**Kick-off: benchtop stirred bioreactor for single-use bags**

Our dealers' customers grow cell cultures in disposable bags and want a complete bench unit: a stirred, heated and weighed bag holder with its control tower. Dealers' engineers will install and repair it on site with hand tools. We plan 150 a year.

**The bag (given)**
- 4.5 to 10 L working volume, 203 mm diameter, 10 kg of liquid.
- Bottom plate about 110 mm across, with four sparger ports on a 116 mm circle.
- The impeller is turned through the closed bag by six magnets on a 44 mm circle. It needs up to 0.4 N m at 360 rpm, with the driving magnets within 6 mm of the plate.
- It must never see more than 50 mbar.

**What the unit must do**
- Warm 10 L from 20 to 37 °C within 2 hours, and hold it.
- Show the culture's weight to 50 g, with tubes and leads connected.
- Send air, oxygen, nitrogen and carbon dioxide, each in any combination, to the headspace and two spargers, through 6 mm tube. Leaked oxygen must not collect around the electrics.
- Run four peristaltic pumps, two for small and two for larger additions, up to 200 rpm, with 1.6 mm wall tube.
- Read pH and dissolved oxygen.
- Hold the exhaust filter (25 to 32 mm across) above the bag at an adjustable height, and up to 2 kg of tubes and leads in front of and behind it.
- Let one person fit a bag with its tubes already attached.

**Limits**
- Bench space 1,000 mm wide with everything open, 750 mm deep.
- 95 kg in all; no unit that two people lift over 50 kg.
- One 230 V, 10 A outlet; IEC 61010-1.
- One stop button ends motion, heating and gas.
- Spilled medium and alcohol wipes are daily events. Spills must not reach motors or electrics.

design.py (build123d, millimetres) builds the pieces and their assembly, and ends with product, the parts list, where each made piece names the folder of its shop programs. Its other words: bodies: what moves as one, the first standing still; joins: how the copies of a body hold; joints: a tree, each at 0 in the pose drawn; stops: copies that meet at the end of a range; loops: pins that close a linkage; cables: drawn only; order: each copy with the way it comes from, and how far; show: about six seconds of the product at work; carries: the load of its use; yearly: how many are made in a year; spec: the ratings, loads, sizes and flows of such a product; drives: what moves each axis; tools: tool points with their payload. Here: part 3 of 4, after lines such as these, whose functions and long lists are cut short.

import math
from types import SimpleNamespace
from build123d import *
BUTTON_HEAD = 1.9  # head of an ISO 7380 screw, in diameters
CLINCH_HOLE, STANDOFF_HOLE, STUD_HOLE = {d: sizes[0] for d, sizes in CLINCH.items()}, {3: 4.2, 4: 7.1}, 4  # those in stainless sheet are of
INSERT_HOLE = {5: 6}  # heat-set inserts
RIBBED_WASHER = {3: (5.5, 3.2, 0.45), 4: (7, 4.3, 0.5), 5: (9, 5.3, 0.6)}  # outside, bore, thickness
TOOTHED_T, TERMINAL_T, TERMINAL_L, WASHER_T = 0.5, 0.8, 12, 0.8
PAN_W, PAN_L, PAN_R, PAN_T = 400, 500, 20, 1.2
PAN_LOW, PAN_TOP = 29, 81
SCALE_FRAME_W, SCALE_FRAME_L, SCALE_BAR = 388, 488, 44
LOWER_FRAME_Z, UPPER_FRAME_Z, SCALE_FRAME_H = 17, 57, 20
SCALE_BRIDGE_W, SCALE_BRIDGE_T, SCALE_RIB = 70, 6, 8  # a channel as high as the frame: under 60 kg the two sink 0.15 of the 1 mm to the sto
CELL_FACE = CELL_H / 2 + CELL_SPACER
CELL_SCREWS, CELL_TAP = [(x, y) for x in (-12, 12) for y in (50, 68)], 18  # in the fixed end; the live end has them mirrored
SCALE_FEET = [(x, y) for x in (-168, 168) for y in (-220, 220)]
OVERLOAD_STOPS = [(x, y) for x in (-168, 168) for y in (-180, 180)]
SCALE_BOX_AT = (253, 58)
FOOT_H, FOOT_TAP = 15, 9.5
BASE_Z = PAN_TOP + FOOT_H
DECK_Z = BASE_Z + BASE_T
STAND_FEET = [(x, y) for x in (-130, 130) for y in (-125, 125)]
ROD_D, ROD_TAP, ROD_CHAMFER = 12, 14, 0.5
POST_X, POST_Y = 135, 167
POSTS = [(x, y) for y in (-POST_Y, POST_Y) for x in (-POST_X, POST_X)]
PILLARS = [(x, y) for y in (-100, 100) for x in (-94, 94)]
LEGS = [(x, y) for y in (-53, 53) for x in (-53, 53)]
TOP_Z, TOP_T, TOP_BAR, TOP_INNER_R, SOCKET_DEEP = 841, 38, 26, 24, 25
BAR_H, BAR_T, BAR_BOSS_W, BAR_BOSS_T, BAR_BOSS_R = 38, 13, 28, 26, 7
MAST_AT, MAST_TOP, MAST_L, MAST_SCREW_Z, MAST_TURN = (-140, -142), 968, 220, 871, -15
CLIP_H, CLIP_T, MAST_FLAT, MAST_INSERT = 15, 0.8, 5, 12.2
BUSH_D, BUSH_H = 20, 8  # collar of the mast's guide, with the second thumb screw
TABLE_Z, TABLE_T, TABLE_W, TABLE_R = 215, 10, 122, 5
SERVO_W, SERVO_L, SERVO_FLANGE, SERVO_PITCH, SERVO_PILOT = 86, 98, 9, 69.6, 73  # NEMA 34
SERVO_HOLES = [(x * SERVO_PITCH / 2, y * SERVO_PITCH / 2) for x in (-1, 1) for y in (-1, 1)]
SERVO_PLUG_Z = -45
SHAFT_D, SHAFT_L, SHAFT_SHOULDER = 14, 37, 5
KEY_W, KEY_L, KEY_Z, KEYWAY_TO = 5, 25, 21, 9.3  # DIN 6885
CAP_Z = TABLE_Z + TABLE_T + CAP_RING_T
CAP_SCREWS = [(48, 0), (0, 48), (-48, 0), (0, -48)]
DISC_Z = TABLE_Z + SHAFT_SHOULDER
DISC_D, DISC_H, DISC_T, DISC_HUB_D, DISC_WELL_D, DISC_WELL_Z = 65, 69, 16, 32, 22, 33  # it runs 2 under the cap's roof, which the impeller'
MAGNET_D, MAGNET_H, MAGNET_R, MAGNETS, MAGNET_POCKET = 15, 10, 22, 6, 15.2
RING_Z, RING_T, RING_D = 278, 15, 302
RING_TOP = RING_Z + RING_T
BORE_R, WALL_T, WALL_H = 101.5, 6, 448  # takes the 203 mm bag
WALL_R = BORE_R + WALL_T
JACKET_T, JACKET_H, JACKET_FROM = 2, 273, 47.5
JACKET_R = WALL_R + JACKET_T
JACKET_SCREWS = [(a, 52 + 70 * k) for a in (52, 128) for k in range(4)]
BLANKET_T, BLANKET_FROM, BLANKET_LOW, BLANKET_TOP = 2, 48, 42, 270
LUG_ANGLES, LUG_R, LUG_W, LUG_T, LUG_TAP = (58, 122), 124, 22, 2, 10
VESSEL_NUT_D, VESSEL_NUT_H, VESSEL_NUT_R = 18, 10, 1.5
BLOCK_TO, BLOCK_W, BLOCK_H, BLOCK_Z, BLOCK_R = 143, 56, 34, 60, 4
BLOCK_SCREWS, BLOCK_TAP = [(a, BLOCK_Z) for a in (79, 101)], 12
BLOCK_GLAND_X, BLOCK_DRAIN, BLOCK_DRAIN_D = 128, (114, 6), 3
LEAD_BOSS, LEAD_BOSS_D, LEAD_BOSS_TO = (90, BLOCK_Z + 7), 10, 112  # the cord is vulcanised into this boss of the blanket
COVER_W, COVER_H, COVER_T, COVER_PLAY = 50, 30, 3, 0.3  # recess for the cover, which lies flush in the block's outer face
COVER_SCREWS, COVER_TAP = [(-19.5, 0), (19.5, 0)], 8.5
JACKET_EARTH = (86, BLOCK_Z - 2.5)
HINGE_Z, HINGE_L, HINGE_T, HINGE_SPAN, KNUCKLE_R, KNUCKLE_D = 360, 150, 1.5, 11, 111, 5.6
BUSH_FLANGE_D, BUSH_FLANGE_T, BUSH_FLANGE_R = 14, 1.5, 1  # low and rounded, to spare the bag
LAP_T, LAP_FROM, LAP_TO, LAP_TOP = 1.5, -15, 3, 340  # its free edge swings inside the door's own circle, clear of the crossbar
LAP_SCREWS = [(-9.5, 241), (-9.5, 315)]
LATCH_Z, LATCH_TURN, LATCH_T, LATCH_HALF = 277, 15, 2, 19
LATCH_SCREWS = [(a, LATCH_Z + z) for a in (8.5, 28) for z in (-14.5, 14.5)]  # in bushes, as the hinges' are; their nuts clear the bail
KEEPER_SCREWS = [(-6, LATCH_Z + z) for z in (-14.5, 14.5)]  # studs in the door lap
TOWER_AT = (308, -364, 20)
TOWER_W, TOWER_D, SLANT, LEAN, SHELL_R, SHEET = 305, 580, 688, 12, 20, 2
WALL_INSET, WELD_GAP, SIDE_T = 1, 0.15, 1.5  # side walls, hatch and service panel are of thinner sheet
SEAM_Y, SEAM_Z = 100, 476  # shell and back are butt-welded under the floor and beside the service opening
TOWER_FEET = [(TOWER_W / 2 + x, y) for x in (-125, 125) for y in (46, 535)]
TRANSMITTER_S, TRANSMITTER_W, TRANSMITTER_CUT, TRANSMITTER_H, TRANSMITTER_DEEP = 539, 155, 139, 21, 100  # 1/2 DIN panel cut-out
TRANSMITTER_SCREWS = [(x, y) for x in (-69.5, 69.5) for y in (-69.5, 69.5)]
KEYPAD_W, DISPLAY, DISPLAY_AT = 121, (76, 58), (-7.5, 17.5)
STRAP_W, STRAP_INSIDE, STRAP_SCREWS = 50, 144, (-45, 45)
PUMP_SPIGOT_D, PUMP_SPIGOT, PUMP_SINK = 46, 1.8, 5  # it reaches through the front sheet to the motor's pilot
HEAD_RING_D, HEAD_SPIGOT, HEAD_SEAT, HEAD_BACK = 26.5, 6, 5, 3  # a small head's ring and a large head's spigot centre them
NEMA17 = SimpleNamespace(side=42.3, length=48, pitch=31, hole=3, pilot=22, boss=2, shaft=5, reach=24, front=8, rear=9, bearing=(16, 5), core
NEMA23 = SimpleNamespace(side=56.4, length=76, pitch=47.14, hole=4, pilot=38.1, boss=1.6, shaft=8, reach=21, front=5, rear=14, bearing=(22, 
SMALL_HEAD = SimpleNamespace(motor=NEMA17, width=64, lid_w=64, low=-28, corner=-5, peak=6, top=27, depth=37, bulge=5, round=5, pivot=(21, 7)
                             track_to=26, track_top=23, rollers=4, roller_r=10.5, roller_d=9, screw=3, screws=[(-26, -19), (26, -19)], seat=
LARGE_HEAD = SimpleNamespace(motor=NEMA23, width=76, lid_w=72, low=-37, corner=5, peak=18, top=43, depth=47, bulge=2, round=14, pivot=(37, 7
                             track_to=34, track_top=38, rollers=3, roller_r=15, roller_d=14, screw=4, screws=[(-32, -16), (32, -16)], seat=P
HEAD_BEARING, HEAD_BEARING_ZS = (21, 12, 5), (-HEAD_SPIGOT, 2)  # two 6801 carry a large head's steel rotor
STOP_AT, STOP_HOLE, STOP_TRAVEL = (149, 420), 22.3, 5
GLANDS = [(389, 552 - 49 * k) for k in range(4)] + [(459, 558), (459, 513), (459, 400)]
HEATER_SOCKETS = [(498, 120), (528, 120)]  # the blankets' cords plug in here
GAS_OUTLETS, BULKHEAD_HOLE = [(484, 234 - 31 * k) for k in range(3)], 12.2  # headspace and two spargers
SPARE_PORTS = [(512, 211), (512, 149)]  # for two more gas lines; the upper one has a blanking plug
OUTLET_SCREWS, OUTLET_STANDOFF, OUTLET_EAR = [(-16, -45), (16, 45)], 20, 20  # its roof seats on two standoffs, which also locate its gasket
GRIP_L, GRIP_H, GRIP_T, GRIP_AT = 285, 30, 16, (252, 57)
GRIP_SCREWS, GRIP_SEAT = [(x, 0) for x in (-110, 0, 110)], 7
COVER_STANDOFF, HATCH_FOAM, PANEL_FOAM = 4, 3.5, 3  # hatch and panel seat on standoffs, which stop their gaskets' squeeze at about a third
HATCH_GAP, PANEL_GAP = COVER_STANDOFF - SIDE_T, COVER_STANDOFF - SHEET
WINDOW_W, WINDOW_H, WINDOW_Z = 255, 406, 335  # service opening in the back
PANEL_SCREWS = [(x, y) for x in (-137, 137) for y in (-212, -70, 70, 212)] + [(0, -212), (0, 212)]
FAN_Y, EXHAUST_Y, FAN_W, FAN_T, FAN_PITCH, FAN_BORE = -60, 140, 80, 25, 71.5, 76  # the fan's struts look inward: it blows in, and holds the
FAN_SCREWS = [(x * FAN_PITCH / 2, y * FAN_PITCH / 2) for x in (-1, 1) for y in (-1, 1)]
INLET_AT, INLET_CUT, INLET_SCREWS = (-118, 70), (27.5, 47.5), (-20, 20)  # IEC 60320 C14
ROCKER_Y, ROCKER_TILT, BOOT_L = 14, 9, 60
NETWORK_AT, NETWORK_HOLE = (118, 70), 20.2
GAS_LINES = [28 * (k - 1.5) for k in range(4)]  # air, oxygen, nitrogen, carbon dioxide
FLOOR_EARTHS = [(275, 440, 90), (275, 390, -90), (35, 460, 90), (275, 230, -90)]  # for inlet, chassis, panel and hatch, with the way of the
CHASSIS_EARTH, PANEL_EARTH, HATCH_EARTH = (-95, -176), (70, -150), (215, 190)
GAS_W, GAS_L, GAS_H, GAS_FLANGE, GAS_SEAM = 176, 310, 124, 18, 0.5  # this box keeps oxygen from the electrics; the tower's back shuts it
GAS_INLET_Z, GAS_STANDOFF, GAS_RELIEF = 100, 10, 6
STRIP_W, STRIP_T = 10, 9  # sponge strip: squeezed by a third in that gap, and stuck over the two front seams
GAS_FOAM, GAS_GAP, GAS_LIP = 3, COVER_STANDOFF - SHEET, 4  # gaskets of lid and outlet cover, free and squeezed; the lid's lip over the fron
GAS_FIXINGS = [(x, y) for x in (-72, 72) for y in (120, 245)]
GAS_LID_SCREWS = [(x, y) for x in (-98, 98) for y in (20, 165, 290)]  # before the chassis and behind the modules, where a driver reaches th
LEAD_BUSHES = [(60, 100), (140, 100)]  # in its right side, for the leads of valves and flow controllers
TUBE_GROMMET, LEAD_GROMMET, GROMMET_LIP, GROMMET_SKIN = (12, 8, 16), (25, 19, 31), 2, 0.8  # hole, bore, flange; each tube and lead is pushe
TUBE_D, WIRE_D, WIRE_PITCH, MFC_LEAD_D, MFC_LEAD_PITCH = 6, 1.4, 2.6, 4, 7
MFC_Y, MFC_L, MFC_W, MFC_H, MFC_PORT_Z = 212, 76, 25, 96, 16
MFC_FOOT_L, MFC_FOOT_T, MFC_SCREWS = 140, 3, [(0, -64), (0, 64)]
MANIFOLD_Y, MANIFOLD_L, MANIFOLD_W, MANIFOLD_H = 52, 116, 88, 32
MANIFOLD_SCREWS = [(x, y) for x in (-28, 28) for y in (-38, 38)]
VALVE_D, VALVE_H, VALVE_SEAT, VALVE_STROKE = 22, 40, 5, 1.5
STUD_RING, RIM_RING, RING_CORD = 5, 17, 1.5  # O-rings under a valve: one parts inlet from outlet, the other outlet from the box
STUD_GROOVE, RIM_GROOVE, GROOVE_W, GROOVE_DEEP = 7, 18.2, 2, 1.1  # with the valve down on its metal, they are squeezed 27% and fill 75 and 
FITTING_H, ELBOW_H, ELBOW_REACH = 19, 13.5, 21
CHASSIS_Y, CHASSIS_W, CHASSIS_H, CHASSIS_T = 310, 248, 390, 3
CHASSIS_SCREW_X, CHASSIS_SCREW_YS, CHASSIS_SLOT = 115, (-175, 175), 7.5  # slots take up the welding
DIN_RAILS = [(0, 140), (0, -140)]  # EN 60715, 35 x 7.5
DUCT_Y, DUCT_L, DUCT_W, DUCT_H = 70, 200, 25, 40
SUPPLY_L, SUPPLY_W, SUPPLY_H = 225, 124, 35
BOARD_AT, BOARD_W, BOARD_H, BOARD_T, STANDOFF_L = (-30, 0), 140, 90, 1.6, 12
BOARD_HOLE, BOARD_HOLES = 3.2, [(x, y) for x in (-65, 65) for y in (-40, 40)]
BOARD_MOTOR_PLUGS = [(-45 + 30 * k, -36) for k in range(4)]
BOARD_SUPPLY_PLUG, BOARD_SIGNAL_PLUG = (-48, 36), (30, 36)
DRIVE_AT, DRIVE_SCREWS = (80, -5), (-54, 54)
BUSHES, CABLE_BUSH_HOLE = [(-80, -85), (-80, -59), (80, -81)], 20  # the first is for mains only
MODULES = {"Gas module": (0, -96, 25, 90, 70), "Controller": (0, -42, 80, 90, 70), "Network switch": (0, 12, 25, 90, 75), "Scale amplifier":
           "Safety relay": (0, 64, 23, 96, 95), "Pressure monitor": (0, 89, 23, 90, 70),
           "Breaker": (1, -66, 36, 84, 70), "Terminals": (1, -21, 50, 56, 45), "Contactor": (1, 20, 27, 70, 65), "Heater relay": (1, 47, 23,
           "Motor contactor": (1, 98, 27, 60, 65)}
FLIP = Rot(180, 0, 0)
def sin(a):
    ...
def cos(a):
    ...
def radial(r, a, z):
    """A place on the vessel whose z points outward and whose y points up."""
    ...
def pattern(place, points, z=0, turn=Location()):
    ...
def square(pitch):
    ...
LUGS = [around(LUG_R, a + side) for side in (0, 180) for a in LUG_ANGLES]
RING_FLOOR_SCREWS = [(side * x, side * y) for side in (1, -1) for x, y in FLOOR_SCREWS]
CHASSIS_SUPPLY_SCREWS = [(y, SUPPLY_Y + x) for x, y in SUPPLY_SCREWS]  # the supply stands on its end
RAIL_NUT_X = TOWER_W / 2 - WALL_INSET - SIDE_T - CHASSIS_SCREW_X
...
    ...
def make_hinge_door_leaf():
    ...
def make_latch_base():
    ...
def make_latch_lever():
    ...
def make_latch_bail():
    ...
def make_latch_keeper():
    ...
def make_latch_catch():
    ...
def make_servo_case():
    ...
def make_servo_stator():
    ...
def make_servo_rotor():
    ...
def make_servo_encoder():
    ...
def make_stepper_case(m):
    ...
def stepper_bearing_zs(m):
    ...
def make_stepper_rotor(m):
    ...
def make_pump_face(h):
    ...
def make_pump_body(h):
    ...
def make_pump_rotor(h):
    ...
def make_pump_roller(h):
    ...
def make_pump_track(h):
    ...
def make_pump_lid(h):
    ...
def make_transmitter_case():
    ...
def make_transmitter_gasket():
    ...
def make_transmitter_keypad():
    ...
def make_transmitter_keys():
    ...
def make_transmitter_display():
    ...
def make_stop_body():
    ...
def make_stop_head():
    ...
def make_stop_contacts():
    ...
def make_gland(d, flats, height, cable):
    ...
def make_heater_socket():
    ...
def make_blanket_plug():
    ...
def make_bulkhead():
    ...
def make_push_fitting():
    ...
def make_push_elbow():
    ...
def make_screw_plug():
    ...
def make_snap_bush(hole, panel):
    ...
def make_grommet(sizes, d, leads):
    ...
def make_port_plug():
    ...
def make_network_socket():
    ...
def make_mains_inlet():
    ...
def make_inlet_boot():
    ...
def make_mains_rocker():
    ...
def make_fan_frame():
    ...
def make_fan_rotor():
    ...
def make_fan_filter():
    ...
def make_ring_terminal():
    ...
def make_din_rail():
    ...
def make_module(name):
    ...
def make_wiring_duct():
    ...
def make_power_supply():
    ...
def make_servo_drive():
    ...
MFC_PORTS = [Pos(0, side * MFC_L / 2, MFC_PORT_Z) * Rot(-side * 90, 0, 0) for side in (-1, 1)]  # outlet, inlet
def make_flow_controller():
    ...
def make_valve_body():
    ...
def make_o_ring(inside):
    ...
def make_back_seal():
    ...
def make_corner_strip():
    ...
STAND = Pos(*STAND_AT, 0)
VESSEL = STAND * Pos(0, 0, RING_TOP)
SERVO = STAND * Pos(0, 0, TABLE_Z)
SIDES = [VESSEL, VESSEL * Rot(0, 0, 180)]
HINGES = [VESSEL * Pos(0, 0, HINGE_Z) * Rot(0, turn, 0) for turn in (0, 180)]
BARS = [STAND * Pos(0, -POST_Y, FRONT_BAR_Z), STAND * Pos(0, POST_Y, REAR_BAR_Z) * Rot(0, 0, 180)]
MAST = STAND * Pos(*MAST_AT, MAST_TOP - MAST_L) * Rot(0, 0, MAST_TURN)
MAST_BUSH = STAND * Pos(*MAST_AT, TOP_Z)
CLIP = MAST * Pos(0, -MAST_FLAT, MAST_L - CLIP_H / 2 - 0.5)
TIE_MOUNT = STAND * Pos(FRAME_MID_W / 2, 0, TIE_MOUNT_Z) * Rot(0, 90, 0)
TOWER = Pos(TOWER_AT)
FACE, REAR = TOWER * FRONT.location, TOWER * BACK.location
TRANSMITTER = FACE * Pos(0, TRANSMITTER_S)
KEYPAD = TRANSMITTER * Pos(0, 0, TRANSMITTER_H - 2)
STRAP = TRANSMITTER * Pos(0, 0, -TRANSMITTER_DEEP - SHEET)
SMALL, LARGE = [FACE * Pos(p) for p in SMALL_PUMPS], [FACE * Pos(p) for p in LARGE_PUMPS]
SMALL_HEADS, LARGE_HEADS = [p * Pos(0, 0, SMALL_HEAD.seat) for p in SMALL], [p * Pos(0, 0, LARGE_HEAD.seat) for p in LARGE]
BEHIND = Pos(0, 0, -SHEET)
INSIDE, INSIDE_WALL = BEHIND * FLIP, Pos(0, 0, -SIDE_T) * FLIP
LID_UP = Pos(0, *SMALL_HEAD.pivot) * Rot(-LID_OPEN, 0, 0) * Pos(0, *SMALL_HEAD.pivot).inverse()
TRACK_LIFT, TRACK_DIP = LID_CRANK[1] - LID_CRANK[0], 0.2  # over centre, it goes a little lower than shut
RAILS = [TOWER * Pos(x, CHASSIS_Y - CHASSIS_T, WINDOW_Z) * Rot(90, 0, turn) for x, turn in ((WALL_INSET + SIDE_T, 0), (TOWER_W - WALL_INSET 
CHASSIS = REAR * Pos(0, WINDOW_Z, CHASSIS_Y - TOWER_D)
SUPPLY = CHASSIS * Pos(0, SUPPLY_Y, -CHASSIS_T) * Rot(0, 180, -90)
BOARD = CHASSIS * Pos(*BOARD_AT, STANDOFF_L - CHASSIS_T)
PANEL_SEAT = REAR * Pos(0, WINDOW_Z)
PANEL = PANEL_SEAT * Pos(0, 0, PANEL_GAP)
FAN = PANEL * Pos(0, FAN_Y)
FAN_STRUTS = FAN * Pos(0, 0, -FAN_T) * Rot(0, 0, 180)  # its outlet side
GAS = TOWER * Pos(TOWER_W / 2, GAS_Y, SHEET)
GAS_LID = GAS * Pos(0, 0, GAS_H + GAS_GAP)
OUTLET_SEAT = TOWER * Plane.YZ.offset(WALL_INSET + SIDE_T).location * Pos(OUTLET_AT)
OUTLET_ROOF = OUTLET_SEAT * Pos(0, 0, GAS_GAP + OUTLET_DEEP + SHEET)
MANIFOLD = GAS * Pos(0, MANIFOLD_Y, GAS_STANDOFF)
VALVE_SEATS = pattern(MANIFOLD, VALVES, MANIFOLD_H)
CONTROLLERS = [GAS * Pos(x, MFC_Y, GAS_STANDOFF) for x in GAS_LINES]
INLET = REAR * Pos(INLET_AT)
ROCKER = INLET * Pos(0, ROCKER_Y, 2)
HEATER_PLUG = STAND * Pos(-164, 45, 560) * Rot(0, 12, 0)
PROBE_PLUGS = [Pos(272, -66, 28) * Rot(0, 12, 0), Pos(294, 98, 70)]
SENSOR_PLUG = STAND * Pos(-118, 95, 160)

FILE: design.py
PRESSURE_PLUG = Pos(250, 95, 7) * Rot(-90, 0, 0)  # it lies behind the scale's box


def on_left(y, z):
    return TOWER * Pos(WALL_INSET, y, z) * Rot(90, -90, 0)


def on_right(y, z):
    return TOWER * Pos(TOWER_W - WALL_INSET, y, z) * Rot(90, 90, 0)


def module_place(name):
    rail, along = MODULES[name][:2]
    return CHASSIS * Pos(DIN_RAILS[rail]) * Pos(along, 0)


def from_within(r, places, head=0):
    """Screws that go in from the hollow side of a wall of radius r; a head that stands proud seats on its rim."""
    return [VESSEL * radial(math.sqrt(r * r - (head / 2) ** 2), a, z) * FLIP for a, z in places]


def from_without(r, places):
    return [VESSEL * radial(r, a, z) for a, z in places]


def on_washers(d, places):
    return [place * Pos(0, 0, RIBBED_WASHER[d][2]) for place in places]


def each(places, points, z=0, turn=Location()):
    return [p for place in places for p in pattern(place, points, z, turn)]


STOP = on_right(*STOP_AT)
GRIPS = [on_left(*GRIP_AT), on_right(*GRIP_AT)]
SIDE_PORTS, GAS_INLETS = [on_left(*p) for p in GAS_OUTLETS + SPARE_PORTS], [REAR * Pos(x, GAS_INLET_Z) for x in GAS_LINES[::-1]]
SOCKETS = [on_left(*p) for p in HEATER_SOCKETS]
BLANKET_PLUGS = [socket * Pos(0, 0, 4) for socket in SOCKETS]
HINGE_SCREWS = WALL_HINGE_SCREWS + [(side * a, z) for side in (1, -1) for a, z in DOOR_HINGE_SCREWS]
WALL_SCREWS = both_sides(JACKET_SCREWS)
HINGE_BUSHES, BLOCK_COVERS = from_within(BORE_R, HINGE_SCREWS + LATCH_SCREWS, BUSH_FLANGE_D), [side * Pos(0, 0, BLOCK_Z) * COVER_SEAT for side in SIDES]
WALL_NUT_SEATS, HINGE_NUT_SEATS = from_without(JACKET_R, WALL_SCREWS) + from_without(WALL_R + WASHER_T, LAP_SCREWS), from_without(WALL_R + HINGE_T, HINGE_SCREWS) + from_without(WALL_R + LATCH_T, LATCH_SCREWS + KEEPER_SCREWS)
FEED_ELBOWS = [MANIFOLD * port * Rot(0, 0, 180) for port in FEED_PORTS]  # all elbows look up, so that the tubes are pulled and pushed from above
MFC_OUTLETS, MFC_INLETS = [[c * port * Rot(0, 0, turn) for c in CONTROLLERS] for port, turn in zip(MFC_PORTS, (0, 180))]
GAS_FITTINGS, MANIFOLD_ENDS = [MANIFOLD * port for port in OUTLET_PORTS], [MANIFOLD * port for port in PLUG_PORTS]
TUBE_WAYS, LEAD_WAYS = [GAS * p for p in gas_side(-1, TUBE_BUSHES)], [GAS * p for p in gas_side(1, LEAD_BUSHES)]
HATCH_SEAT = on_right(0, 0)
HATCH = HATCH_SEAT * Pos(0, 0, HATCH_GAP)
BLOCK_GLANDS = [side * Pos(BLOCK_GLAND_X, 0, BLOCK_Z - BLOCK_H / 2) * FLIP for side in SIDES]
THUMB_AXES, MAST_AXIS = [bar * Pos(x, 0, BAR_H / 2) * Rot(90, 0, 0) for bar in BARS for x in (-POST_X, POST_X)], STAND * Pos(*MAST_AT, MAST_SCREW_Z) * Rot(0, -90, 0)
SERVO_SEATS, DISC_SEAT = pattern(SERVO, SERVO_HOLES, -SERVO_FLANGE, FLIP), STAND * Pos(0, 0, DISC_Z + DISC_WELL_Z + 2)
SMALL_MOTOR_SEATS, LARGE_MOTOR_SEATS = each(SMALL, square(NEMA17.pitch)), each(LARGE_HEADS, square(NEMA23.pitch), -PUMP_SINK)
FAN_SEATS, DOWNWARD = pattern(FAN, FAN_SCREWS, -FAN_T, FLIP), Rot(0, 0, -90)
# Earth studs: the sheet, the face that the terminal lies on with its wire along x, and the sheet's thickness
EARTHS = [*[("Tower back-1", TOWER * Pos(x, y, SHEET) * Rot(0, 0, turn), SHEET) for x, y, turn in FLOOR_EARTHS],
          ("Chassis plate-1", CHASSIS * Pos(CHASSIS_EARTH) * Rot(0, 0, -135), CHASSIS_T), ("Service panel-1", PANEL * Pos(PANEL_EARTH) * DOWNWARD * FLIP, SIDE_T),
          ("Side hatch-1", HATCH * Pos(HATCH_EARTH) * DOWNWARD * FLIP, SIDE_T), *[(f"Jacket-{k}", side * radial(JACKET_R, *JACKET_EARTH), JACKET_T) for k, side in enumerate(SIDES, 1)]]
EARTH_SEATS = [seat for _, seat, _ in EARTHS]

# Self-clinching nuts and standoffs, by the sheet that they are pressed into
PRESSED = {
    "Clinch nut": {**{f"Chassis rail-{k}": pattern(rail, [(RAIL_NUT_X, y) for y in CHASSIS_SCREW_YS], SHEET) for k, rail in enumerate(RAILS, 1)},
                   "Chassis plate-1": pattern(CHASSIS, CHASSIS_NUTS, -CHASSIS_T, FLIP), "Service panel-1": pattern(PANEL, EXHAUST_SCREWS, 0, FLIP),
                   "Gas box-1": pattern(GAS, GAS_FIXINGS, SHEET)},
    "Small clinch nut": {"Tower shell-1": each(SMALL, SMALL_HEAD.screws, -SHEET, FLIP), "Tower back-1": pattern(INLET, [(x, 0) for x in INLET_SCREWS], -SHEET, FLIP)},
    "Grip nut": {wall: pattern(grip, GRIP_SCREWS, -SIDE_T, FLIP) for wall, grip in zip(("Left wall-1", "Right wall-1"), GRIPS)},
    "Foot nut": {"Tower shell-1": pattern(TOWER, [(x, y) for x, y in TOWER_FEET if y < SEAM_Y], SHEET), "Tower back-1": pattern(TOWER, [(x, y) for x, y in TOWER_FEET if y > SEAM_Y], SHEET)},
    "Cover standoff": {"Tower shell-1": pattern(PANEL_SEAT, [(x, y) for x, y in PANEL_SCREWS if WINDOW_Z + y > SEAM_Z], -SHEET),
                       "Tower back-1": pattern(PANEL_SEAT, [(x, y) for x, y in PANEL_SCREWS if WINDOW_Z + y < SEAM_Z], -SHEET), "Right wall-1": pattern(HATCH_SEAT, HATCH_SCREWS, -SIDE_T),
                       "Gas box-1": pattern(GAS, GAS_LID_SCREWS, GAS_H - SHEET)},
    "Outlet standoff": {"Left wall-1": pattern(OUTLET_SEAT, OUTLET_SCREWS, -SIDE_T)},
    "Gas standoff": {"Gas box-1": pattern(GAS, GAS_STANDOFFS)},
    "Board standoff": {"Chassis plate-1": pattern(BOARD, BOARD_HOLES, -STANDOFF_L)},
}


def pressed(piece):
    return [place for places in PRESSED[piece].values() for place in places]


def copies(piece, places):
    return [place * piece for place in places]


def rollers(h):
    return [(-h.roller_r * sin(360 * k / h.rollers), h.roller_r * cos(360 * k / h.rollers)) for k in range(h.rollers)]


def bearings(m, places):
    return copies(make_sleeve(m.bearing[0], m.shaft, 0, m.bearing[1]), [p * BEHIND * Pos(0, 0, z) for p in places for z in stepper_bearing_zs(m)])


if __name__ == "__main__":
    dome_nut, m4_nut, m4x8, stud = make_dome_nut(), make_nut(4, 7, 3.2), make_button_screw(4, 8), make_sleeve(STUD_HOLE, 0, 0, 12)
    small_lid, small_track = make_pump_lid(SMALL_HEAD), make_pump_track(SMALL_HEAD)
    assembly = Compound(children=[
        Location() * make_scale_lower_frame(),  # Scale lower frame-1
        Location() * make_scale_upper_frame(),  # Scale upper frame-1
        Location() * make_scale_pan(),  # Scale pan-1
        Pos(0, 0, LOWER_FRAME_Z + SCALE_BRIDGE_T + CELL_FACE) * make_load_cell(),  # Load cell-1
        *copies(make_countersunk_screw(6, 20), pattern(Location(), CELL_SCREWS, LOWER_FRAME_Z, FLIP) + pattern(Rot(0, 0, 180), CELL_SCREWS, UPPER_FRAME_Z + SCALE_FRAME_H)),  # Cell screw
        *copies(make_scale_foot(), pattern(Location(), SCALE_FEET)),  # Scale foot
        *copies(make_overload_stop(), pattern(Location(), OVERLOAD_STOPS)),  # Overload stop
        *copies(make_sleeve(24, 0, UPPER_FRAME_Z + SCALE_FRAME_H, PAN_TOP - PAN_T), pattern(Location(), SCALE_FEET)),  # Pan pad
        Pos(0, SCALE_BAR / 2 - SCALE_FRAME_L / 2, LOWER_FRAME_Z + SCALE_FRAME_H) * make_sleeve(20, 0, 0, 9),  # Bubble level-1
        Pos(SCALE_BOX_AT) * make_scale_box(),  # Scale interface-1
        STAND * Pos(0, 0, BASE_Z) * make_base_plate(),  # Base plate-1
        *copies(make_rubber_foot(25, FOOT_H, 8), pattern(STAND, STAND_FEET, BASE_Z)),  # Stand foot
        *copies(make_post(), pattern(STAND, POSTS, DECK_Z)),  # Post
        *copies(make_pillar(), pattern(STAND, PILLARS, DECK_Z)),  # Pillar
        *copies(make_table_leg(), pattern(STAND, LEGS, DECK_Z)),  # Table leg
        *copies(make_countersunk_screw(6, 25), pattern(STAND, POSTS + PILLARS, BASE_Z, FLIP) + pattern(STAND, PILLARS, RING_TOP) + pattern(STAND, POSTS, TOP_Z + TOP_T)),  # Frame screw
        *copies(make_countersunk_screw(5, 25), pattern(STAND, LEGS, BASE_Z, FLIP)),  # Leg screw
        *copies(make_countersunk_screw(5, 20), pattern(SERVO, LEGS, TABLE_T) + pattern(STAND, RING_FLOOR_SCREWS, RING_Z, FLIP)),  # Plate screw
        SERVO * make_motor_table(),  # Motor table-1
        SERVO * make_servo_case(),  # Servo case-1
        SERVO * make_servo_stator(),  # Servo stator-1
        SERVO * make_servo_rotor(),  # Servo rotor-1
        SERVO * make_sleeve(35, 17, -14, -4),  # Servo front bearing-1
        SERVO * make_sleeve(28, 12, -78, -70),  # Servo rear bearing-1
        SERVO * make_servo_encoder(),  # Servo encoder-1
        *copies(make_cap_screw(5, 16), on_washers(5, SERVO_SEATS)),  # Servo screw
        *copies(make_lock_washer(5), [*SERVO_SEATS, DISC_SEAT]),  # Lock washer M5
        SERVO * Pos(SHAFT_D / 2 - 3, 0, KEY_Z) * make_key(),  # Shaft key-1
        STAND * Pos(0, 0, DISC_Z) * make_drive_disc(),  # Drive disc-1
        *copies(make_sleeve(MAGNET_D, 0, 0, MAGNET_H), [STAND * Pos(0, 0, DISC_Z + DISC_H - MAGNET_H) * p for p in PolarLocations(MAGNET_R, MAGNETS)]),  # Drive magnet
        STAND * Pos(0, 0, DISC_Z + DISC_WELL_Z) * make_sleeve(20, 5.3, 0, 2),  # Disc washer-1
        on_washers(5, [DISC_SEAT])[0] * make_cap_screw(5, 12),  # Disc screw-1
        SERVO * Pos(0, 0, TABLE_T) * make_cap_ring(),  # Cap ring-1
        STAND * Pos(0, 0, CAP_Z) * make_drive_cap(),  # Drive cap-1
        *copies(make_cap_screw(4, 25), pattern(SERVO, CAP_SCREWS, 0, FLIP)),  # Cap screw
        STAND * Pos(0, 0, RING_Z) * make_vessel_ring(),  # Vessel ring-1
        *copies(make_floor_plate(), SIDES),  # Floor plate
        *copies(make_sleeve(5, 0, -20, 0), pattern(VESSEL, LUGS, LUG_T + VESSEL_NUT_H)),  # Vessel stud
        *copies(make_vessel_nut(), pattern(VESSEL, LUGS, LUG_T)),  # Vessel nut
        VESSEL * make_vessel_wall(),  # Vessel wall-1
        *copies(make_jacket(), SIDES),  # Jacket
        *copies(make_jacket_lug(), [side * Rot(0, 0, a) * Pos(0, -LUG_R) for side in SIDES for a in LUG_ANGLES]),  # Jacket lug
        *copies(make_blanket(), SIDES),  # Heating blanket
        *copies(make_lead_block(), [side * Pos(0, 0, BLOCK_Z) for side in SIDES]),  # Lead block
        *copies(make_gland(12, 15, 21, 5), BLOCK_GLANDS),  # Block gland
        *copies(make_button_screw(4, 12), from_within(WALL_R, both_sides(BLOCK_SCREWS), 4 * BUTTON_HEAD)),  # Block screw
        *copies(make_block_cover(), BLOCK_COVERS),  # Block cover
        *copies(make_countersunk_screw(3, 10), each(BLOCK_COVERS, COVER_SCREWS, COVER_T)),  # Block cover screw
        *copies(make_wall_sleeve(), from_without(BORE_R - 0.03, WALL_SCREWS) + from_without(BORE_R, LAP_SCREWS) + from_without(BORE_R - 0.03, KEEPER_SCREWS)),  # Wall sleeve
        *copies(make_countersunk_screw(4, 14), from_within(BORE_R - BLANKET_T, WALL_SCREWS)),  # Wall screw
        *copies(dome_nut, on_washers(4, WALL_NUT_SEATS)),  # Wall nut
        VESSEL * make_right_door(),  # Right door-1
        VESSEL * make_left_door(),  # Left door-1
        VESSEL * make_door_lap(),  # Door lap-1
        *copies(stud, from_without(BORE_R - LAP_T, LAP_SCREWS)),  # Lap stud
        *copies(make_sleeve(STUD_HOLE, 0, 0, 15), from_without(BORE_R - LAP_T, KEEPER_SCREWS)),  # Keeper stud
        *copies(make_sleeve(9, 4.3, 0, WASHER_T), from_without(WALL_R, LAP_SCREWS)),  # Lap washer
        *copies(make_hinge_wall_leaf(), HINGES),  # Hinge wall leaf
        *copies(make_hinge_door_leaf(), HINGES),  # Hinge door leaf
        *copies(make_hinge_bush(), HINGE_BUSHES),  # Hinge bush
        *copies(make_countersunk_screw(4, 14), [bush * Pos(0, 0, BUSH_FLANGE_T) for bush in HINGE_BUSHES]),  # Hinge screw
        *copies(dome_nut, on_washers(4, HINGE_NUT_SEATS)),  # Hinge nut
        *copies(make_lock_washer(4), WALL_NUT_SEATS + HINGE_NUT_SEATS),  # Nut washer
        VESSEL * make_latch_base(),  # Latch base-1
        VESSEL * make_latch_lever(),  # Latch lever-1
        VESSEL * make_latch_bail(),  # Latch bail-1
        VESSEL * make_latch_keeper(),  # Latch keeper-1
        VESSEL * make_latch_catch(),  # Latch catch-1
        *copies(make_crossbar(), BARS),  # Crossbar
        STAND * Pos(0, 0, TOP_Z) * make_top_frame(),  # Top frame-1
        MAST_BUSH * make_mast_bush(),  # Mast bush-1
        MAST * make_mast(),  # Mast-1
        CLIP * make_filter_clip(),  # Filter clip-1
        CLIP * Pos(0, -CLIP_T) * Rot(90, 0, 0) * m4x8,  # Clip screw-1
        *copies(make_sleeve(INSERT_HOLE[5], 5, -6, 0), [p * Pos(0, 0, BAR_BOSS_T / 2) for p in THUMB_AXES] + [MAST_AXIS * Pos(0, 0, MAST_INSERT)]),  # Thumb insert
        *copies(make_thumb_screw(5, 10, 13), [p * Pos(0, 0, ROD_D / 2 + 10) for p in THUMB_AXES]),  # Thumb screw
        MAST_AXIS * Pos(0, 0, ROD_D / 2 + 14) * make_thumb_screw(5, 14, 13),  # Mast screw-1
        MAST_BUSH * Pos(-ROD_D / 2 - 5, 0, -BUSH_H / 2) * Rot(0, -90, 0) * make_thumb_screw(4, 5, 7.5),  # Bush screw-1
        TIE_MOUNT * make_tie_mount(),  # Tie mount-1
        TIE_MOUNT * Pos(0, 0, 4) * make_countersunk_screw(4, 12),  # Mount screw-1
        HEATER_PLUG * make_plug(24, 78),  # Filter heater plug-1
        *copies(make_plug(17, 48), PROBE_PLUGS),  # Probe plug
        SENSOR_PLUG * make_plug(14, 70),  # Sensor plug-1
        PRESSURE_PLUG * make_plug(14, 48),  # Pressure plug-1
        TOWER * make_tower_shell(),  # Tower shell-1
        TOWER * make_tower_back(),  # Tower back-1
        TOWER * Plane.YZ.offset(WALL_INSET).location * make_left_wall(),  # Left wall-1
        TOWER * Plane.YZ.offset(TOWER_W - WALL_INSET - SIDE_T).location * make_right_wall(),  # Right wall-1
        *copies(make_chassis_rail(), RAILS),  # Chassis rail
        *copies(make_clinch_nut(4), pressed("Clinch nut")),  # Clinch nut
        *copies(make_clinch_nut(3), pressed("Small clinch nut")),  # Small clinch nut
        *copies(make_clinch_nut(5), pressed("Grip nut")),  # Grip nut
        *copies(make_sleeve(STANDOFF_HOLE[4], 4, 0, COVER_STANDOFF), pressed("Cover standoff")),  # Cover standoff
        *copies(make_rubber_foot(25, TOWER_AT[2], 10), pattern(TOWER, TOWER_FEET)),  # Tower foot
        *copies(make_clinch_nut(6), pressed("Foot nut")),  # Foot nut
        *copies(make_side_grip(), GRIPS),  # Side grip
        *copies(make_button_screw(5, 12), each(GRIPS, GRIP_SCREWS, GRIP_SEAT) + pattern(STRAP, [(x, 0) for x in STRAP_SCREWS], 0, FLIP)),  # Grip screw
        TRANSMITTER * make_transmitter_case(),  # Transmitter case-1
        TRANSMITTER * make_transmitter_gasket(),  # Transmitter gasket-1
        KEYPAD * make_transmitter_keypad(),  # Transmitter keypad-1
        KEYPAD * make_transmitter_keys(),  # Transmitter keys-1
        KEYPAD * Pos(DISPLAY_AT) * make_transmitter_display(),  # Transmitter display-1
        *copies(make_cap_screw(4, 10), pattern(TRANSMITTER, TRANSMITTER_SCREWS, 12)),  # Cover screw
        STRAP * make_transmitter_strap(),  # Transmitter strap-1
        *copies(make_stepper_case(NEMA17), [p * BEHIND for p in SMALL]),  # Small motor case
        *copies(make_stepper_rotor(NEMA17), [p * BEHIND for p in SMALL]),  # Small motor rotor
        *bearings(NEMA17, SMALL),  # Small motor bearing
        *copies(make_button_screw(3, 6), on_washers(3, SMALL_MOTOR_SEATS)),  # Small motor screw
        *copies(make_lock_washer(3), SMALL_MOTOR_SEATS),  # Lock washer M3
        *copies(make_pump_body(SMALL_HEAD), SMALL_HEADS),  # Small pump body
        *copies(make_pump_face(SMALL_HEAD), SMALL_HEADS),  # Small pump face
        *copies(make_pump_rotor(SMALL_HEAD), SMALL_HEADS),  # Small pump rotor
        *copies(make_pump_roller(SMALL_HEAD), each(SMALL_HEADS, rollers(SMALL_HEAD))),  # Small pump roller
        SMALL_HEADS[0] * Pos(0, TRACK_LIFT) * small_track,  # Small pump track-1
        SMALL_HEADS[1] * small_track,  # Small pump track-2
        SMALL_HEADS[0] * LID_UP * small_lid,  # Small pump lid-1
        SMALL_HEADS[1] * small_lid,  # Small pump lid-2
        *copies(make_cap_screw(3, 10), each(SMALL_HEADS, SMALL_HEAD.screws, HEAD_SEAT)),  # Small head screw
        *copies(make_stepper_case(NEMA23), [p * BEHIND for p in LARGE]),  # Large motor case
        *copies(make_stepper_rotor(NEMA23), [p * BEHIND for p in LARGE]),  # Large motor rotor
        *bearings(NEMA23, LARGE),  # Large motor bearing
        *copies(make_cap_screw(4, 12), on_washers(4, LARGE_MOTOR_SEATS)),  # Large motor screw
        *copies(make_large_pump_gasket(), LARGE),  # Large pump gasket
        *copies(make_pump_plate(), LARGE),  # Pump plate
        *copies(make_pump_body(LARGE_HEAD), LARGE_HEADS),  # Large pump body
        *copies(make_pump_face(LARGE_HEAD), LARGE_HEADS),  # Large pump face
        *copies(make_pump_rotor(LARGE_HEAD), LARGE_HEADS),  # Large pump rotor
        *copies(make_sleeve(*HEAD_BEARING[:2], 0, HEAD_BEARING[2]), [p * Pos(0, 0, z) for p in LARGE_HEADS for z in HEAD_BEARING_ZS]),  # Large pump bearing
        *copies(make_pump_roller(LARGE_HEAD), each(LARGE_HEADS, rollers(LARGE_HEAD))),  # Large pump roller
        *copies(make_pump_track(LARGE_HEAD), LARGE_HEADS),  # Large pump track
        *copies(make_pump_lid(LARGE_HEAD), LARGE_HEADS),  # Large pump lid
        *copies(make_cap_screw(4, 12), each(LARGE_HEADS, LARGE_HEAD.screws, HEAD_SEAT)),  # Large head screw
        *copies(make_lock_washer(4), LARGE_MOTOR_SEATS),  # Lock washer M4
        STOP * make_stop_body(),  # Stop body-1
        STOP * make_stop_head(),  # Stop head-1
        STOP * make_sleeve(29, 22, -SIDE_T - 6, -SIDE_T),  # Stop nut-1
        STOP * make_stop_contacts(),  # Stop contacts-1
        *copies(make_gland(16, 19, 23, 10), [on_left(*p) for p in GLANDS]),  # Cable gland
        *copies(make_heater_socket(), SOCKETS),  # Heater socket
        *copies(make_blanket_plug(), BLANKET_PLUGS),  # Blanket plug
        *copies(make_nut(16, 22, 5), [on_left(*p) * INSIDE_WALL for p in GLANDS + HEATER_SOCKETS]),  # Gland nut
        *copies(make_bulkhead(), SIDE_PORTS + GAS_INLETS),  # Gas bulkhead
        *copies(make_nut(12, 14, 4), [p * INSIDE_WALL for p in SIDE_PORTS] + [p * INSIDE for p in GAS_INLETS]),  # Bulkhead nut
        on_left(*SPARE_PORTS[0]) * Pos(0, 0, 18) * make_port_plug(),  # Port plug-1
        *copies(make_sleeve(STANDOFF_HOLE[4], 4, 0, OUTLET_STANDOFF), pressed("Outlet standoff")),  # Outlet standoff
        OUTLET_SEAT * Pos(0, 0, (GAS_GAP - GAS_FOAM) / 2) * make_outlet_gasket(),  # Outlet gasket-1
        OUTLET_SEAT * Pos(0, 0, GAS_GAP) * make_outlet_cover(),  # Outlet cover-1
        *copies(m4x8, pattern(OUTLET_ROOF, OUTLET_SCREWS)),  # Outlet screw
        REAR * Pos(NETWORK_AT) * make_network_socket(),  # Network socket-1
        REAR * Pos(NETWORK_AT) * INSIDE * make_nut(20, 24, 5),  # Socket nut-1
        INLET * make_mains_inlet(),  # Mains inlet-1
        ROCKER * Rot(0, -ROCKER_TILT, 0) * make_mains_rocker(),  # Mains rocker-1
        *copies(make_countersunk_screw(3, 10), pattern(INLET, [(x, 0) for x in INLET_SCREWS], 3)),  # Inlet screw
        INLET * make_inlet_boot(),  # Inlet boot-1
        *copies(stud, [seat * Pos(0, 0, -thickness) for _, seat, thickness in EARTHS]),  # Earth stud
        *copies(make_sleeve(8, 4.3, 0, TOOTHED_T), EARTH_SEATS + FAN_SEATS),  # Toothed washer
        *copies(make_ring_terminal(), [seat * Pos(0, 0, TOOTHED_T) for seat in EARTH_SEATS]),  # Earth terminal
        *copies(m4_nut, [seat * Pos(0, 0, TOOTHED_T + TERMINAL_T) for seat in EARTH_SEATS]),  # Earth nut
        GAS * make_gas_box(),  # Gas box-1
        *copies(make_sleeve(STANDOFF_HOLE[4], 4, 0, GAS_STANDOFF), pressed("Gas standoff")),  # Gas standoff
        *copies(make_grommet(TUBE_GROMMET, TUBE_D, [(0, 0)]), TUBE_WAYS + pattern(OUTLET_ROOF, OUTLET_TUBES)),  # Tube bush
        LEAD_WAYS[0] * make_grommet(LEAD_GROMMET, WIRE_D, VALVE_WIRES),  # Wire bush-1
        LEAD_WAYS[1] * make_grommet(LEAD_GROMMET, MFC_LEAD_D, square(MFC_LEAD_PITCH)),  # Lead bush-1
        TOWER * Pos(TOWER_W / 2, 0) * make_back_seal(),  # Back seal-1
        *copies(make_corner_strip(), pattern(GAS, [(side * (GAS_W / 2 - SHEET - STRIP_W / 2), SHEET + STRIP_T / 2) for side in (-1, 1)], SHEET)),  # Corner strip
        MANIFOLD * make_gas_manifold(),  # Gas manifold-1
        *copies(make_cap_screw(4, 40), pattern(MANIFOLD, MANIFOLD_SCREWS, MANIFOLD_H)),  # Manifold screw
        *copies(make_valve_body(), VALVE_SEATS),  # Gas valve
        *copies(make_sleeve(8, 0, VALVE_SEAT, VALVE_SEAT + 15), VALVE_SEATS),  # Valve plunger
        *copies(make_o_ring(STUD_RING), [seat * Pos(0, 0, GROOVE_DEEP / 2) for seat in VALVE_SEATS]),  # Stud O-ring
        *copies(make_o_ring(RIM_RING), [seat * Pos(0, 0, GROOVE_DEEP / 2) for seat in VALVE_SEATS]),  # Rim O-ring
        *copies(make_flow_controller(), CONTROLLERS),  # Flow controller
        *copies(make_button_screw(4, 10), each(CONTROLLERS, MFC_SCREWS, MFC_FOOT_T)),  # Controller screw
        *copies(make_push_elbow(), FEED_ELBOWS + MFC_OUTLETS + MFC_INLETS),  # Gas elbow
        *copies(make_push_fitting(), GAS_FITTINGS),  # Gas fitting
        *copies(make_sleeve(13.5, 10.2, 0, 1), MANIFOLD_ENDS),  # Plug seal
        *copies(make_screw_plug(), [end * Pos(0, 0, 1) for end in MANIFOLD_ENDS]),  # Manifold plug
        GAS_LID * Pos(0, 0, -(GAS_GAP + GAS_FOAM) / 2) * make_lid_gasket(),  # Lid gasket-1
        GAS_LID * make_gas_lid(),  # Gas lid-1
        *copies(m4x8, pattern(GAS, GAS_FIXINGS, -SHEET, FLIP) + pattern(GAS_LID, GAS_LID_SCREWS, SHEET)),  # Box screw
        CHASSIS * Pos(0, 0, -CHASSIS_T) * make_chassis_plate(),  # Chassis plate-1
        *copies(make_snap_bush(CABLE_BUSH_HOLE, CHASSIS_T), pattern(CHASSIS, BUSHES)),  # Chassis bush
        *copies(m4x8, pattern(CHASSIS, CHASSIS_SCREWS) + pattern(CHASSIS * Pos(DRIVE_AT), [(0, y) for y in DRIVE_SCREWS], 3)),  # Chassis screw
        SUPPLY * make_power_supply(),  # Power supply-1
        *copies(make_din_rail(), pattern(CHASSIS, DIN_RAILS)),  # Mounting rail
        CHASSIS * Pos(0, DUCT_Y) * make_wiring_duct(),  # Wiring duct-1
        *copies(make_button_screw(4, 6), pattern(CHASSIS, CHASSIS_SUPPLY_SCREWS) + pattern(CHASSIS, CHASSIS_NUTS[:6], 1)),  # Rail screw
        module_place("Gas module") * make_module("Gas module"),  # Gas module-1
        module_place("Pressure monitor") * make_module("Pressure monitor"),  # Pressure monitor-1
        module_place("Motor contactor") * make_module("Motor contactor"),  # Motor contactor-1
        module_place("Controller") * make_module("Controller"),  # Controller-1
        module_place("Network switch") * make_module("Network switch"),  # Network switch-1
        module_place("Scale amplifier") * make_module("Scale amplifier"),  # Scale amplifier-1
        module_place("Safety relay") * make_module("Safety relay"),  # Safety relay-1
        module_place("Breaker") * make_module("Breaker"),  # Breaker-1
        module_place("Terminals") * make_module("Terminals"),  # Terminals-1
        module_place("Contactor") * make_module("Contactor"),  # Contactor-1
        *copies(make_module("Heater relay"), [module_place("Heater relay"), module_place("Filter relay")]),  # Heater relay
        CHASSIS * Pos(DRIVE_AT) * make_servo_drive(),  # Servo drive-1
        *copies(make_sleeve(STANDOFF_HOLE[3], 3, 0, STANDOFF_L), pressed("Board standoff")),  # Board standoff
        BOARD * make_pump_board(),  # Pump board-1
        *copies(make_button_screw(3, 6), pattern(BOARD, BOARD_HOLES, BOARD_T)),  # Board screw

        HATCH_SEAT * Pos(0, 0, (HATCH_GAP - HATCH_FOAM) / 2) * make_hatch_gasket(),  # Hatch gasket-1
        HATCH * make_side_hatch(),  # Side hatch-1
        PANEL_SEAT * Pos(0, 0, (PANEL_GAP - PANEL_FOAM) / 2) * make_panel_gasket(),  # Panel gasket-1
        PANEL * make_service_panel(),  # Service panel-1
        *copies(make_button_screw(4, 6), pattern(PANEL, PANEL_SCREWS, SIDE_T) + pattern(HATCH, HATCH_SCREWS, SIDE_T)),  # Panel screw
        FAN_STRUTS * make_fan_frame(),  # Fan frame-1
        FAN_STRUTS * make_fan_rotor(),  # Fan rotor-1
        *copies(make_fan_filter(), pattern(PANEL, [(0, FAN_Y), (0, EXHAUST_Y)], SIDE_T)),  # Fan filter
        *copies(m4x8, pattern(PANEL, EXHAUST_SCREWS, SIDE_T + 4)),  # Filter screw
        *copies(make_button_screw(4, 35), pattern(FAN, FAN_SCREWS, SIDE_T + 4)),  # Fan screw
        *copies(m4_nut, [seat * Pos(0, 0, TOOTHED_T) for seat in FAN_SEATS]),  # Fan nut
    ])


# ---- Wiring
def spot(place, x=0, y=0, z=0):
    return (place * Pos(x, y, z)).position


def axis(place, x=0, y=0, z=1):
    return spot(place, x, y, z) - spot(place)


def way(place, x, y, z, sense=1):
    """A point that a cable passes along the place's z."""
    return spot(place, x, y, z), axis(place) * sense


def back(points):
    return [(p[0], -p[1]) if isinstance(p, tuple) else p for p in points[::-1]]


def lead(d, finish, *points, end="frame"):
    """A cable through points; those without a direction take it from their neighbours."""
    spots, through = [p[0] if isinstance(p, tuple) else p for p in points], []
    for k, p in enumerate(points):
        steps = [(b - a).normalized() for a, b in zip(spots[max(k - 1, 0):k + 1], spots[max(k - 1, 0) + 1:k + 2])]
        heading = p[1] if isinstance(p, tuple) else sum(steps, Vector())
        through.append([end if k == len(points) - 1 else "frame", [round(v, 1) for v in spots[k]], [round(v, 3) for v in heading.normalized()]])
    return {"d": d, "finish": finish, "through": through}


def coil(centre, start, side, turns, drift):
    """Spare length in oval turns, from centre + start toward side; each turn lies drift further on."""
    centre, start, side, drift = map(Vector, (centre, start, side, drift))
    return [(centre + start * cos(a) + side * sin(a) + drift * a / 360, side * cos(a) - start * sin(a) + drift / math.tau) for a in range(0, round(360 * turns) + 1, 45)]


def terminal(name, x, side):
    """Out of a module's upper (1) or lower (-1) row of terminals."""
    height, depth = MODULES[name][3:]
    return [way(module_place(name), x, side * (height / 2 - 7), depth - 18 + z) for z in (0, 8)]


def gland(k):
    return [way(on_left(*GLANDS[k]), 0, 0, z) for z in (-10, 8, 25)]


def bush(k, x=0, y=0):
    """Through the chassis plate, to the front."""
    return [way(CHASSIS * Pos(BUSHES[k]), x, y, z, -1) for z in (3, -9)]


def board_plug(at):
    return [way(BOARD, *at, BOARD_T + z) for z in (0, 14)]


def drive_plug(y):
    return [way(CHASSIS * Pos(DRIVE_AT), 7, y, z) for z in (86, 92)]


def supply_terminal(y):
    return [(spot(SUPPLY, x, y, 10), axis(SUPPLY, 1, 0, 0)) for x in (SUPPLY_L / 2 - 2, SUPPLY_L / 2 + 4)]


def motor_plug(place, m):
    return [(spot(place * BEHIND, 0, -m.side / 2 - y, 5.5 - m.length), axis(place, 0, 1, 0)) for y in (16, 6)]


def inside(a, b, c):
    return spot(CHASSIS, a, b, c)


def link(d, finish, start, end, *between):
    return lead(d, finish, *start, *[inside(*p) for p in between], *back(end))


def inlet_tab(x, y, end=40):
    return [way(INLET, x, y, z, -1) for z in (-32, -end)]


def transmitter_gland(x):
    return [way(TRANSMITTER, x, 48, z - TRANSMITTER_DEEP, -1) for z in (0, -10)]


def earth_lug(k):
    return [(spot(EARTH_SEATS[k], x, 0, 2.5), axis(EARTH_SEATS[k], 1, 0, 0)) for x in (TERMINAL_L, TERMINAL_L + 4)]


def blanket_cord(side):
    """Up through a lead block's gland and, with its sheath on, into the blanket's boss."""
    boss = SIDES[side] * radial(LEAD_BOSS_TO, *LEAD_BOSS)
    return [*[way(BLOCK_GLANDS[side], 0, 0, z, -1) for z in (21, -8)], way(boss, 0, 0, 0, -1)]


def jacket_earth(side):
    """In a lead block: the cord's earth core goes on from the blanket's back to the jacket's stud, in a loop that reaches out of the open block to be crimped."""
    at = SIDES[side] * Pos(0, 0, BLOCK_Z)
    loop = [((120, 12.5, -4), (1, 0, -0.2)), ((131, 12.5, -5), (1, 0, 0)), ((138, 12, 2), (0, 0, 1)), ((131, 11, 9), (-1, -0.2, 0)), ((LEAD_BOSS_TO, 3.7, 7), (-1, 0, 0))]
    return lead(2, GREEN, earth_lug(7 + side)[0], *[(spot(at, *point), axis(at, *heading)) for point, heading in loop])


def blanket_plug(k):
    return [(spot(BLANKET_PLUGS[k], 0, y, 26), V(0, 0, -1)) for y in (-29, -35)]


def elbow(place):
    return [(spot(place, 0, ELBOW_REACH + y, ELBOW_H), V(0, 0, 1)) for y in (0, 12)]


def gas_lead(d, finish, start, through, hole, slot):
    """From a valve or flow controller, out of the gas box by its own hole in a grommet, and up beside the chassis to the gas module."""
    out, dz, dy = LEAD_WAYS[through] * Pos(hole), -hole[0], hole[1]
    riser = spot(out) + V(30 - dz, 0, 0)
    return lead(d, finish, *start, way(out, 0, 0, -10), way(out, 0, 0, 4), (V(riser.X, riser.Y, TOWER_AT[2] + 132), V(0, 0, 1)),
                (V(riser.X - 4, spot(CHASSIS).Y + 95 + 20 * through + dy, TOWER_AT[2] + 330), V(0, 0, 1)), *back([(p + V(0, 0, dz / 2.5), heading) for p, heading in terminal("Gas module", slot, -1)]))


V = Vector
WHITE, BLUE, BLACK, GREY, RED, BROWN, GREEN = "white plastic", "#1c46b4 plastic", "black rubber", "#74787e plastic", "red plastic", "brown plastic", "#8fb02c plastic"
SERVO_PLUG = [(spot(SERVO, SERVO_W / 2 + x, 0, SERVO_PLUG_Z), V(-1, 0, 0)) for x in (34, 22)]

# Mains, 230 V 2.5 A: inlet with fuse and switch > breaker with 30 mA trip > supply, and > contactor > two solid-state relays > two sockets > blankets (2 x 150 W), and the filter heater's coupler (25 W).
# Earth: inlet > its stud in the floor; from three more studs > chassis plate, service panel and hatch; earth terminal on the chassis > supply, and through the cords > blankets' backs and jackets.
# 24 V, of the supply's 18.8 A: 9.9 running, 17 at the motors' peaks. Terminals > controller, network switch, scale amplifier, transmitter and fan (1 A), which a stop leaves on.
# 24 V for the motors: terminals > motor contactor (25 A) > servo drive (3.5 A, 9.5 peak) > agitator motor and its encoder, and > second trip contact of the pressure monitor > pump board (4 A, 5 peak) > four steppers.
# 24 V for the gas (1.4 A): terminals > safety relay > trip contact of the pressure monitor > gas module > four flow controllers and twelve valves, which are all shut without current.
# Stop button: two NC contacts > safety relay (1.7 A), which drops both contactors, the drive's torque-off input and the gas; it resets only if the motor contactor's mirror contact shows it open.
# Bag pressure: the monitor shuts the gas off and cuts the pump board's supply at 40 mbar, or when the bag's sensor is not plugged in; the latch then bears up to 134 N, 16 N of it from the liquid.
# Air: lower filter > fan > tower > upper filter; a little of it > purge hole > gas box > vents, so a gas leak is carried away from the electrics.
# Sensors: pH and oxygen leads > transmitter > controller; thermometer lead > controller; load cell > scale interface > amplifier; pressure lead > monitor > controller.
# A cable with several cores is drawn as one, with one end at each part
cables = [
    lead(2, BROWN, *inlet_tab(7, -15.5), spot(INLET, 5.5, -2.5, -53), *back(inlet_tab(4, ROCKER_Y - 3.5))),
    lead(6, BROWN, *inlet_tab(4, ROCKER_Y + 3.5, 66), spot(TOWER, 270, 478, 118), spot(TOWER, 258, 440, 150), spot(TOWER, 234, 400, 160), *back(terminal("Breaker", -7.5, -1))),
    lead(2.5, GREEN, *inlet_tab(0, -11.5, 66), spot(TOWER, 273, 485, 32), *back(earth_lug(0))),
    lead(2.5, GREEN, *earth_lug(1), spot(TOWER, 284, 350, 20), spot(TOWER, 293, 334, 90), spot(TOWER, 278, 316, 130), *back(earth_lug(4))),
    lead(2.5, GREEN, *earth_lug(2), spot(TOWER, 30, 488, 30), spot(TOWER, 38, 470, 80), spot(TOWER, 40, 450, 125), *coil(spot(TOWER, 82, 510, 190), (0, -40, 0), (0, 0, 40), 1.5, (4, 0, 0)),
         spot(TOWER, 86, 556, 156), spot(TOWER, 83, 572, 152), *back(earth_lug(5))),
    lead(2.5, GREEN, *earth_lug(3), spot(TOWER, 270, 180, 30), spot(TOWER, 266, 170, 160), spot(TOWER, 268, 195, 180), spot(TOWER, 274, 210, 140), spot(TOWER, 292, 214, 132), *back(earth_lug(6))),
    lead(2.5, GREEN, *terminal("Terminals", -18.75, -1), inside(-44, -150, 78), inside(-62, -112, 96), inside(-76, -88, 60), *bush(0, 3, -2), inside(-70, -112, -34), inside(-22, -127, -20), *back(supply_terminal(7))),
    lead(4, BROWN, *terminal("Breaker", -7.5, 1), inside(-70, -82, 96), inside(-78, -63, 57), *bush(0, -2, 2), inside(-76, -108, -40), inside(-40, -122, -19), *back(supply_terminal(26))),
    link(4, BROWN, terminal("Breaker", 7.5, 1), terminal("Contactor", -7.5, 1), (-45, -104, 88), (-2, -108, 86)),
    link(3, BROWN, terminal("Contactor", 7.5, -1), terminal("Heater relay", -7.5, -1), (11, -177, 94), (31, -176, 102)),
    link(3, BROWN, terminal("Contactor", 0, -1), terminal("Filter relay", -7.5, -1), (26, -186, 102), (52, -184, 108)),
    lead(5, RED, *supply_terminal(-50), inside(57, -133, -22), inside(83, -114, -40), *back(bush(2, -3, -2)), inside(58, -80, 42), inside(20, -80, 62), inside(-2, -99, 59), *back(terminal("Terminals", 18.75, 1))),
    link(3, RED, terminal("Terminals", -18.75, 1), terminal("Controller", -33.75, -1), (-44, -85, 66), (-74, 70, 82)),
    link(3, RED, terminal("Terminals", -11.25, 1), terminal("Network switch", -7.5, -1), (-30, -85, 72), (2, 70, 88)),
    link(3, RED, terminal("Terminals", -3.75, 1), terminal("Scale amplifier", -7.5, -1), (-18, -85, 78), (26, 70, 98)),
    link(4, RED, terminal("Terminals", 3.75, 1), terminal("Safety relay", -7.5, -1), (-8, -85, 84), (48, 66, 110)),
    lead(3, RED, *terminal("Terminals", -11.25, -1), inside(-36, -150, 100), inside(-50, 40, 140), inside(-30, 190, 120), inside(-24, 222, 40), spot(TOWER, 172, 280, 556), *back(transmitter_gland(15))),
    link(5, RED, terminal("Terminals", 11.25, 1), terminal("Motor contactor", -7.5, 1), (6, -90, 104), (45, -88, 125), (84, -104, 96)),
    link(5, RED, terminal("Motor contactor", -7.5, -1), drive_plug(0), (94, -160, 100), (96, -100, 135), (88, -25, 125)),
    link(4, RED, terminal("Motor contactor", 7.5, -1), terminal("Pressure monitor", 7.5, -1), (110, -158, 80), (119, -110, 82), (119, -30, 78), (110, 60, 72), (101, 90, 76)),
    link(4, RED, terminal("Pressure monitor", 0, 1), board_plug(BOARD_SUPPLY_PLUG), (87, 174, 130), (40, 110, 160), (-20, 42, 114), (-72, 34, 55)),
    link(3, BLACK, terminal("Safety relay", 7.5, -1), terminal("Motor contactor", 7.5, 1), (84, 80, 112), (114, 0, 105), (108, -90, 84)),
    link(3, GREY, terminal("Safety relay", 7.5, -1), drive_plug(22), (74, 84, 116), (84, 36, 116)),
    link(3, RED, terminal("Safety relay", 0, -1), terminal("Pressure monitor", -7.5, -1), (66, 86, 100), (78, 80, 92), (83, 92, 74)),
    link(3, RED, terminal("Pressure monitor", 0, -1), terminal("Gas module", -7.5, 1), (86, 84, 92), (20, 130, 128), (-86, 170, 100)),
    link(3, GREY, terminal("Pressure monitor", -7.5, 1), terminal("Controller", 18.75, 1), (78, 200, 100), (28, 214, 134), (-20, 196, 100)),
    link(4, GREY, terminal("Controller", -33.75, 1), terminal("Gas module", 7.5, 1), (-68, 186, 84), (-82, 192, 97), (-95, 186, 84)),
    link(3, BLACK, terminal("Safety relay", 7.5, 1), terminal("Contactor", 7.5, 1), (66, 160, 125), (40, 0, 135), (28, -95, 95)),
    link(4, RED, terminal("Safety relay", 0, 1), terminal("Controller", 26.25, 1), (56, 200, 116), (20, 222, 122), (-14, 200, 96)),
    lead(5, GREY, way(STOP, 0, 14, -47, -1), spot(TOWER, 233, 165, 446), spot(TOWER, 240, 280, 546), inside(-40, 222, 40), inside(43, 219, 115), inside(56.5, 190, 110), *back(terminal("Safety relay", -7.5, 1))),
    link(4, GREY, terminal("Controller", 33.75, -1), board_plug(BOARD_SIGNAL_PLUG), (-6, 84, 80), (0, 50, 62)),
    link(4, GREY, terminal("Controller", 26.25, -1), drive_plug(28), (0, 88, 104), (70, 32, 120)),
    link(3, BLACK, terminal("Controller", 18.75, -1), terminal("Heater relay", -7.5, 1), (-18, 76, 104), (34, -82, 108)),
    link(3, BLACK, terminal("Controller", 11.25, -1), terminal("Filter relay", -7.5, 1), (-24, 76, 112), (54, -82, 114)),
    link(4, BLUE, terminal("Controller", 33.75, 1), terminal("Network switch", -7.5, 1), (-23, 204, 92), (1, 214, 103), (17, 193, 93)),
    link(3, BLUE, terminal("Scale amplifier", -7.5, 1), terminal("Network switch", 7.5, 1), (42, 187, 102), (24, 204, 105), (12, 189, 86)),
    link(5, BLUE, terminal("Network switch", 7.5, -1), [way(REAR, *NETWORK_AT, z, -1) for z in (-24, -34)], (26, 80, 125), (106, -130, 175), (124, -205, 200)),
    lead(5, GREY, *transmitter_gland(40), spot(TOWER, 196, 291, 561), inside(-53, 229, 62), inside(-56, 202, 86), *back(terminal("Controller", -11.25, 1))),
    *[gas_lead(MFC_LEAD_D, GREY, [(spot(c, 0, -16, MFC_H + 6), V(0, -1, 0)), (spot(c, 18, 4.2 * (k - 1.5) - 72, MFC_H + 6 - k), V(1, -0.2, -0.05))], 1, square(MFC_LEAD_PITCH)[k][::-1], -7.5) for k, c in enumerate(CONTROLLERS)],
    *[gas_lead(WIRE_D, finish, [way(seat, 0, y, VALVE_H), (spot(seat, 14, y, VALVE_H + 21 - 2 * (k % 4)), V(1, 0, 0))], 0, VALVE_WIRES[2 * k + pole], slot)
      for k, seat in enumerate(VALVE_SEATS) for pole, (finish, y, slot) in enumerate(((RED, -0.8, 0), (BLACK, 0.8, 7.5)))],
    lead(3, RED, *terminal("Terminals", 3.75, -1), inside(-14, -158, 90), *coil(inside(-20, 20, 185), (0, 0, -45), (0, 45, 0), 1.125, (5, 0, 0))[1:], (spot(FAN, -8, 80, -32), V(-0.3, 1, 0)),
         *[(spot(FAN, 0, FAN_W / 2 + y, 12 - FAN_T), V(0, 0, -1)) for y in (14, 6)]),  # it lets the panel come 300 off
    lead(4, BLACK, *board_plug(BOARD_MOTOR_PLUGS[0]), inside(-100, -54, 82), *bush(1, -3), spot(TOWER, 234, 220, 250), spot(TOWER, 229, 127, 240), *motor_plug(SMALL[1], NEMA17)),
    lead(4, BLACK, *board_plug(BOARD_MOTOR_PLUGS[1]), inside(-66, -58, 53), *bush(1, 3), spot(TOWER, 230, 220, 150), spot(TOWER, 231, 121, 68), *motor_plug(LARGE[1], NEMA23)),
    lead(4, BLACK, *board_plug(BOARD_MOTOR_PLUGS[2]), inside(1, -56, 49), inside(62, -74, 34), *bush(2, 0, 3), spot(TOWER, 76, 220, 190), spot(TOWER, 72, 133, 119), *motor_plug(LARGE[0], NEMA23)),
    lead(4, BLACK, *board_plug(BOARD_MOTOR_PLUGS[3]), inside(28, -54, 56), inside(76, -76, 42), *bush(2, 3, -2), spot(TOWER, 70, 223, 280), spot(TOWER, 78, 139, 289), *motor_plug(SMALL[0], NEMA17)),
    # Gas: polyurethane tubes, drawn as cables, simplified. An outlet shuts itself when no tube is in it.
    *[lead(TUBE_D, BLUE, way(inlet, 0, 0, -16, -1), *back(elbow(port))) for inlet, port in zip(GAS_INLETS, MFC_INLETS)],
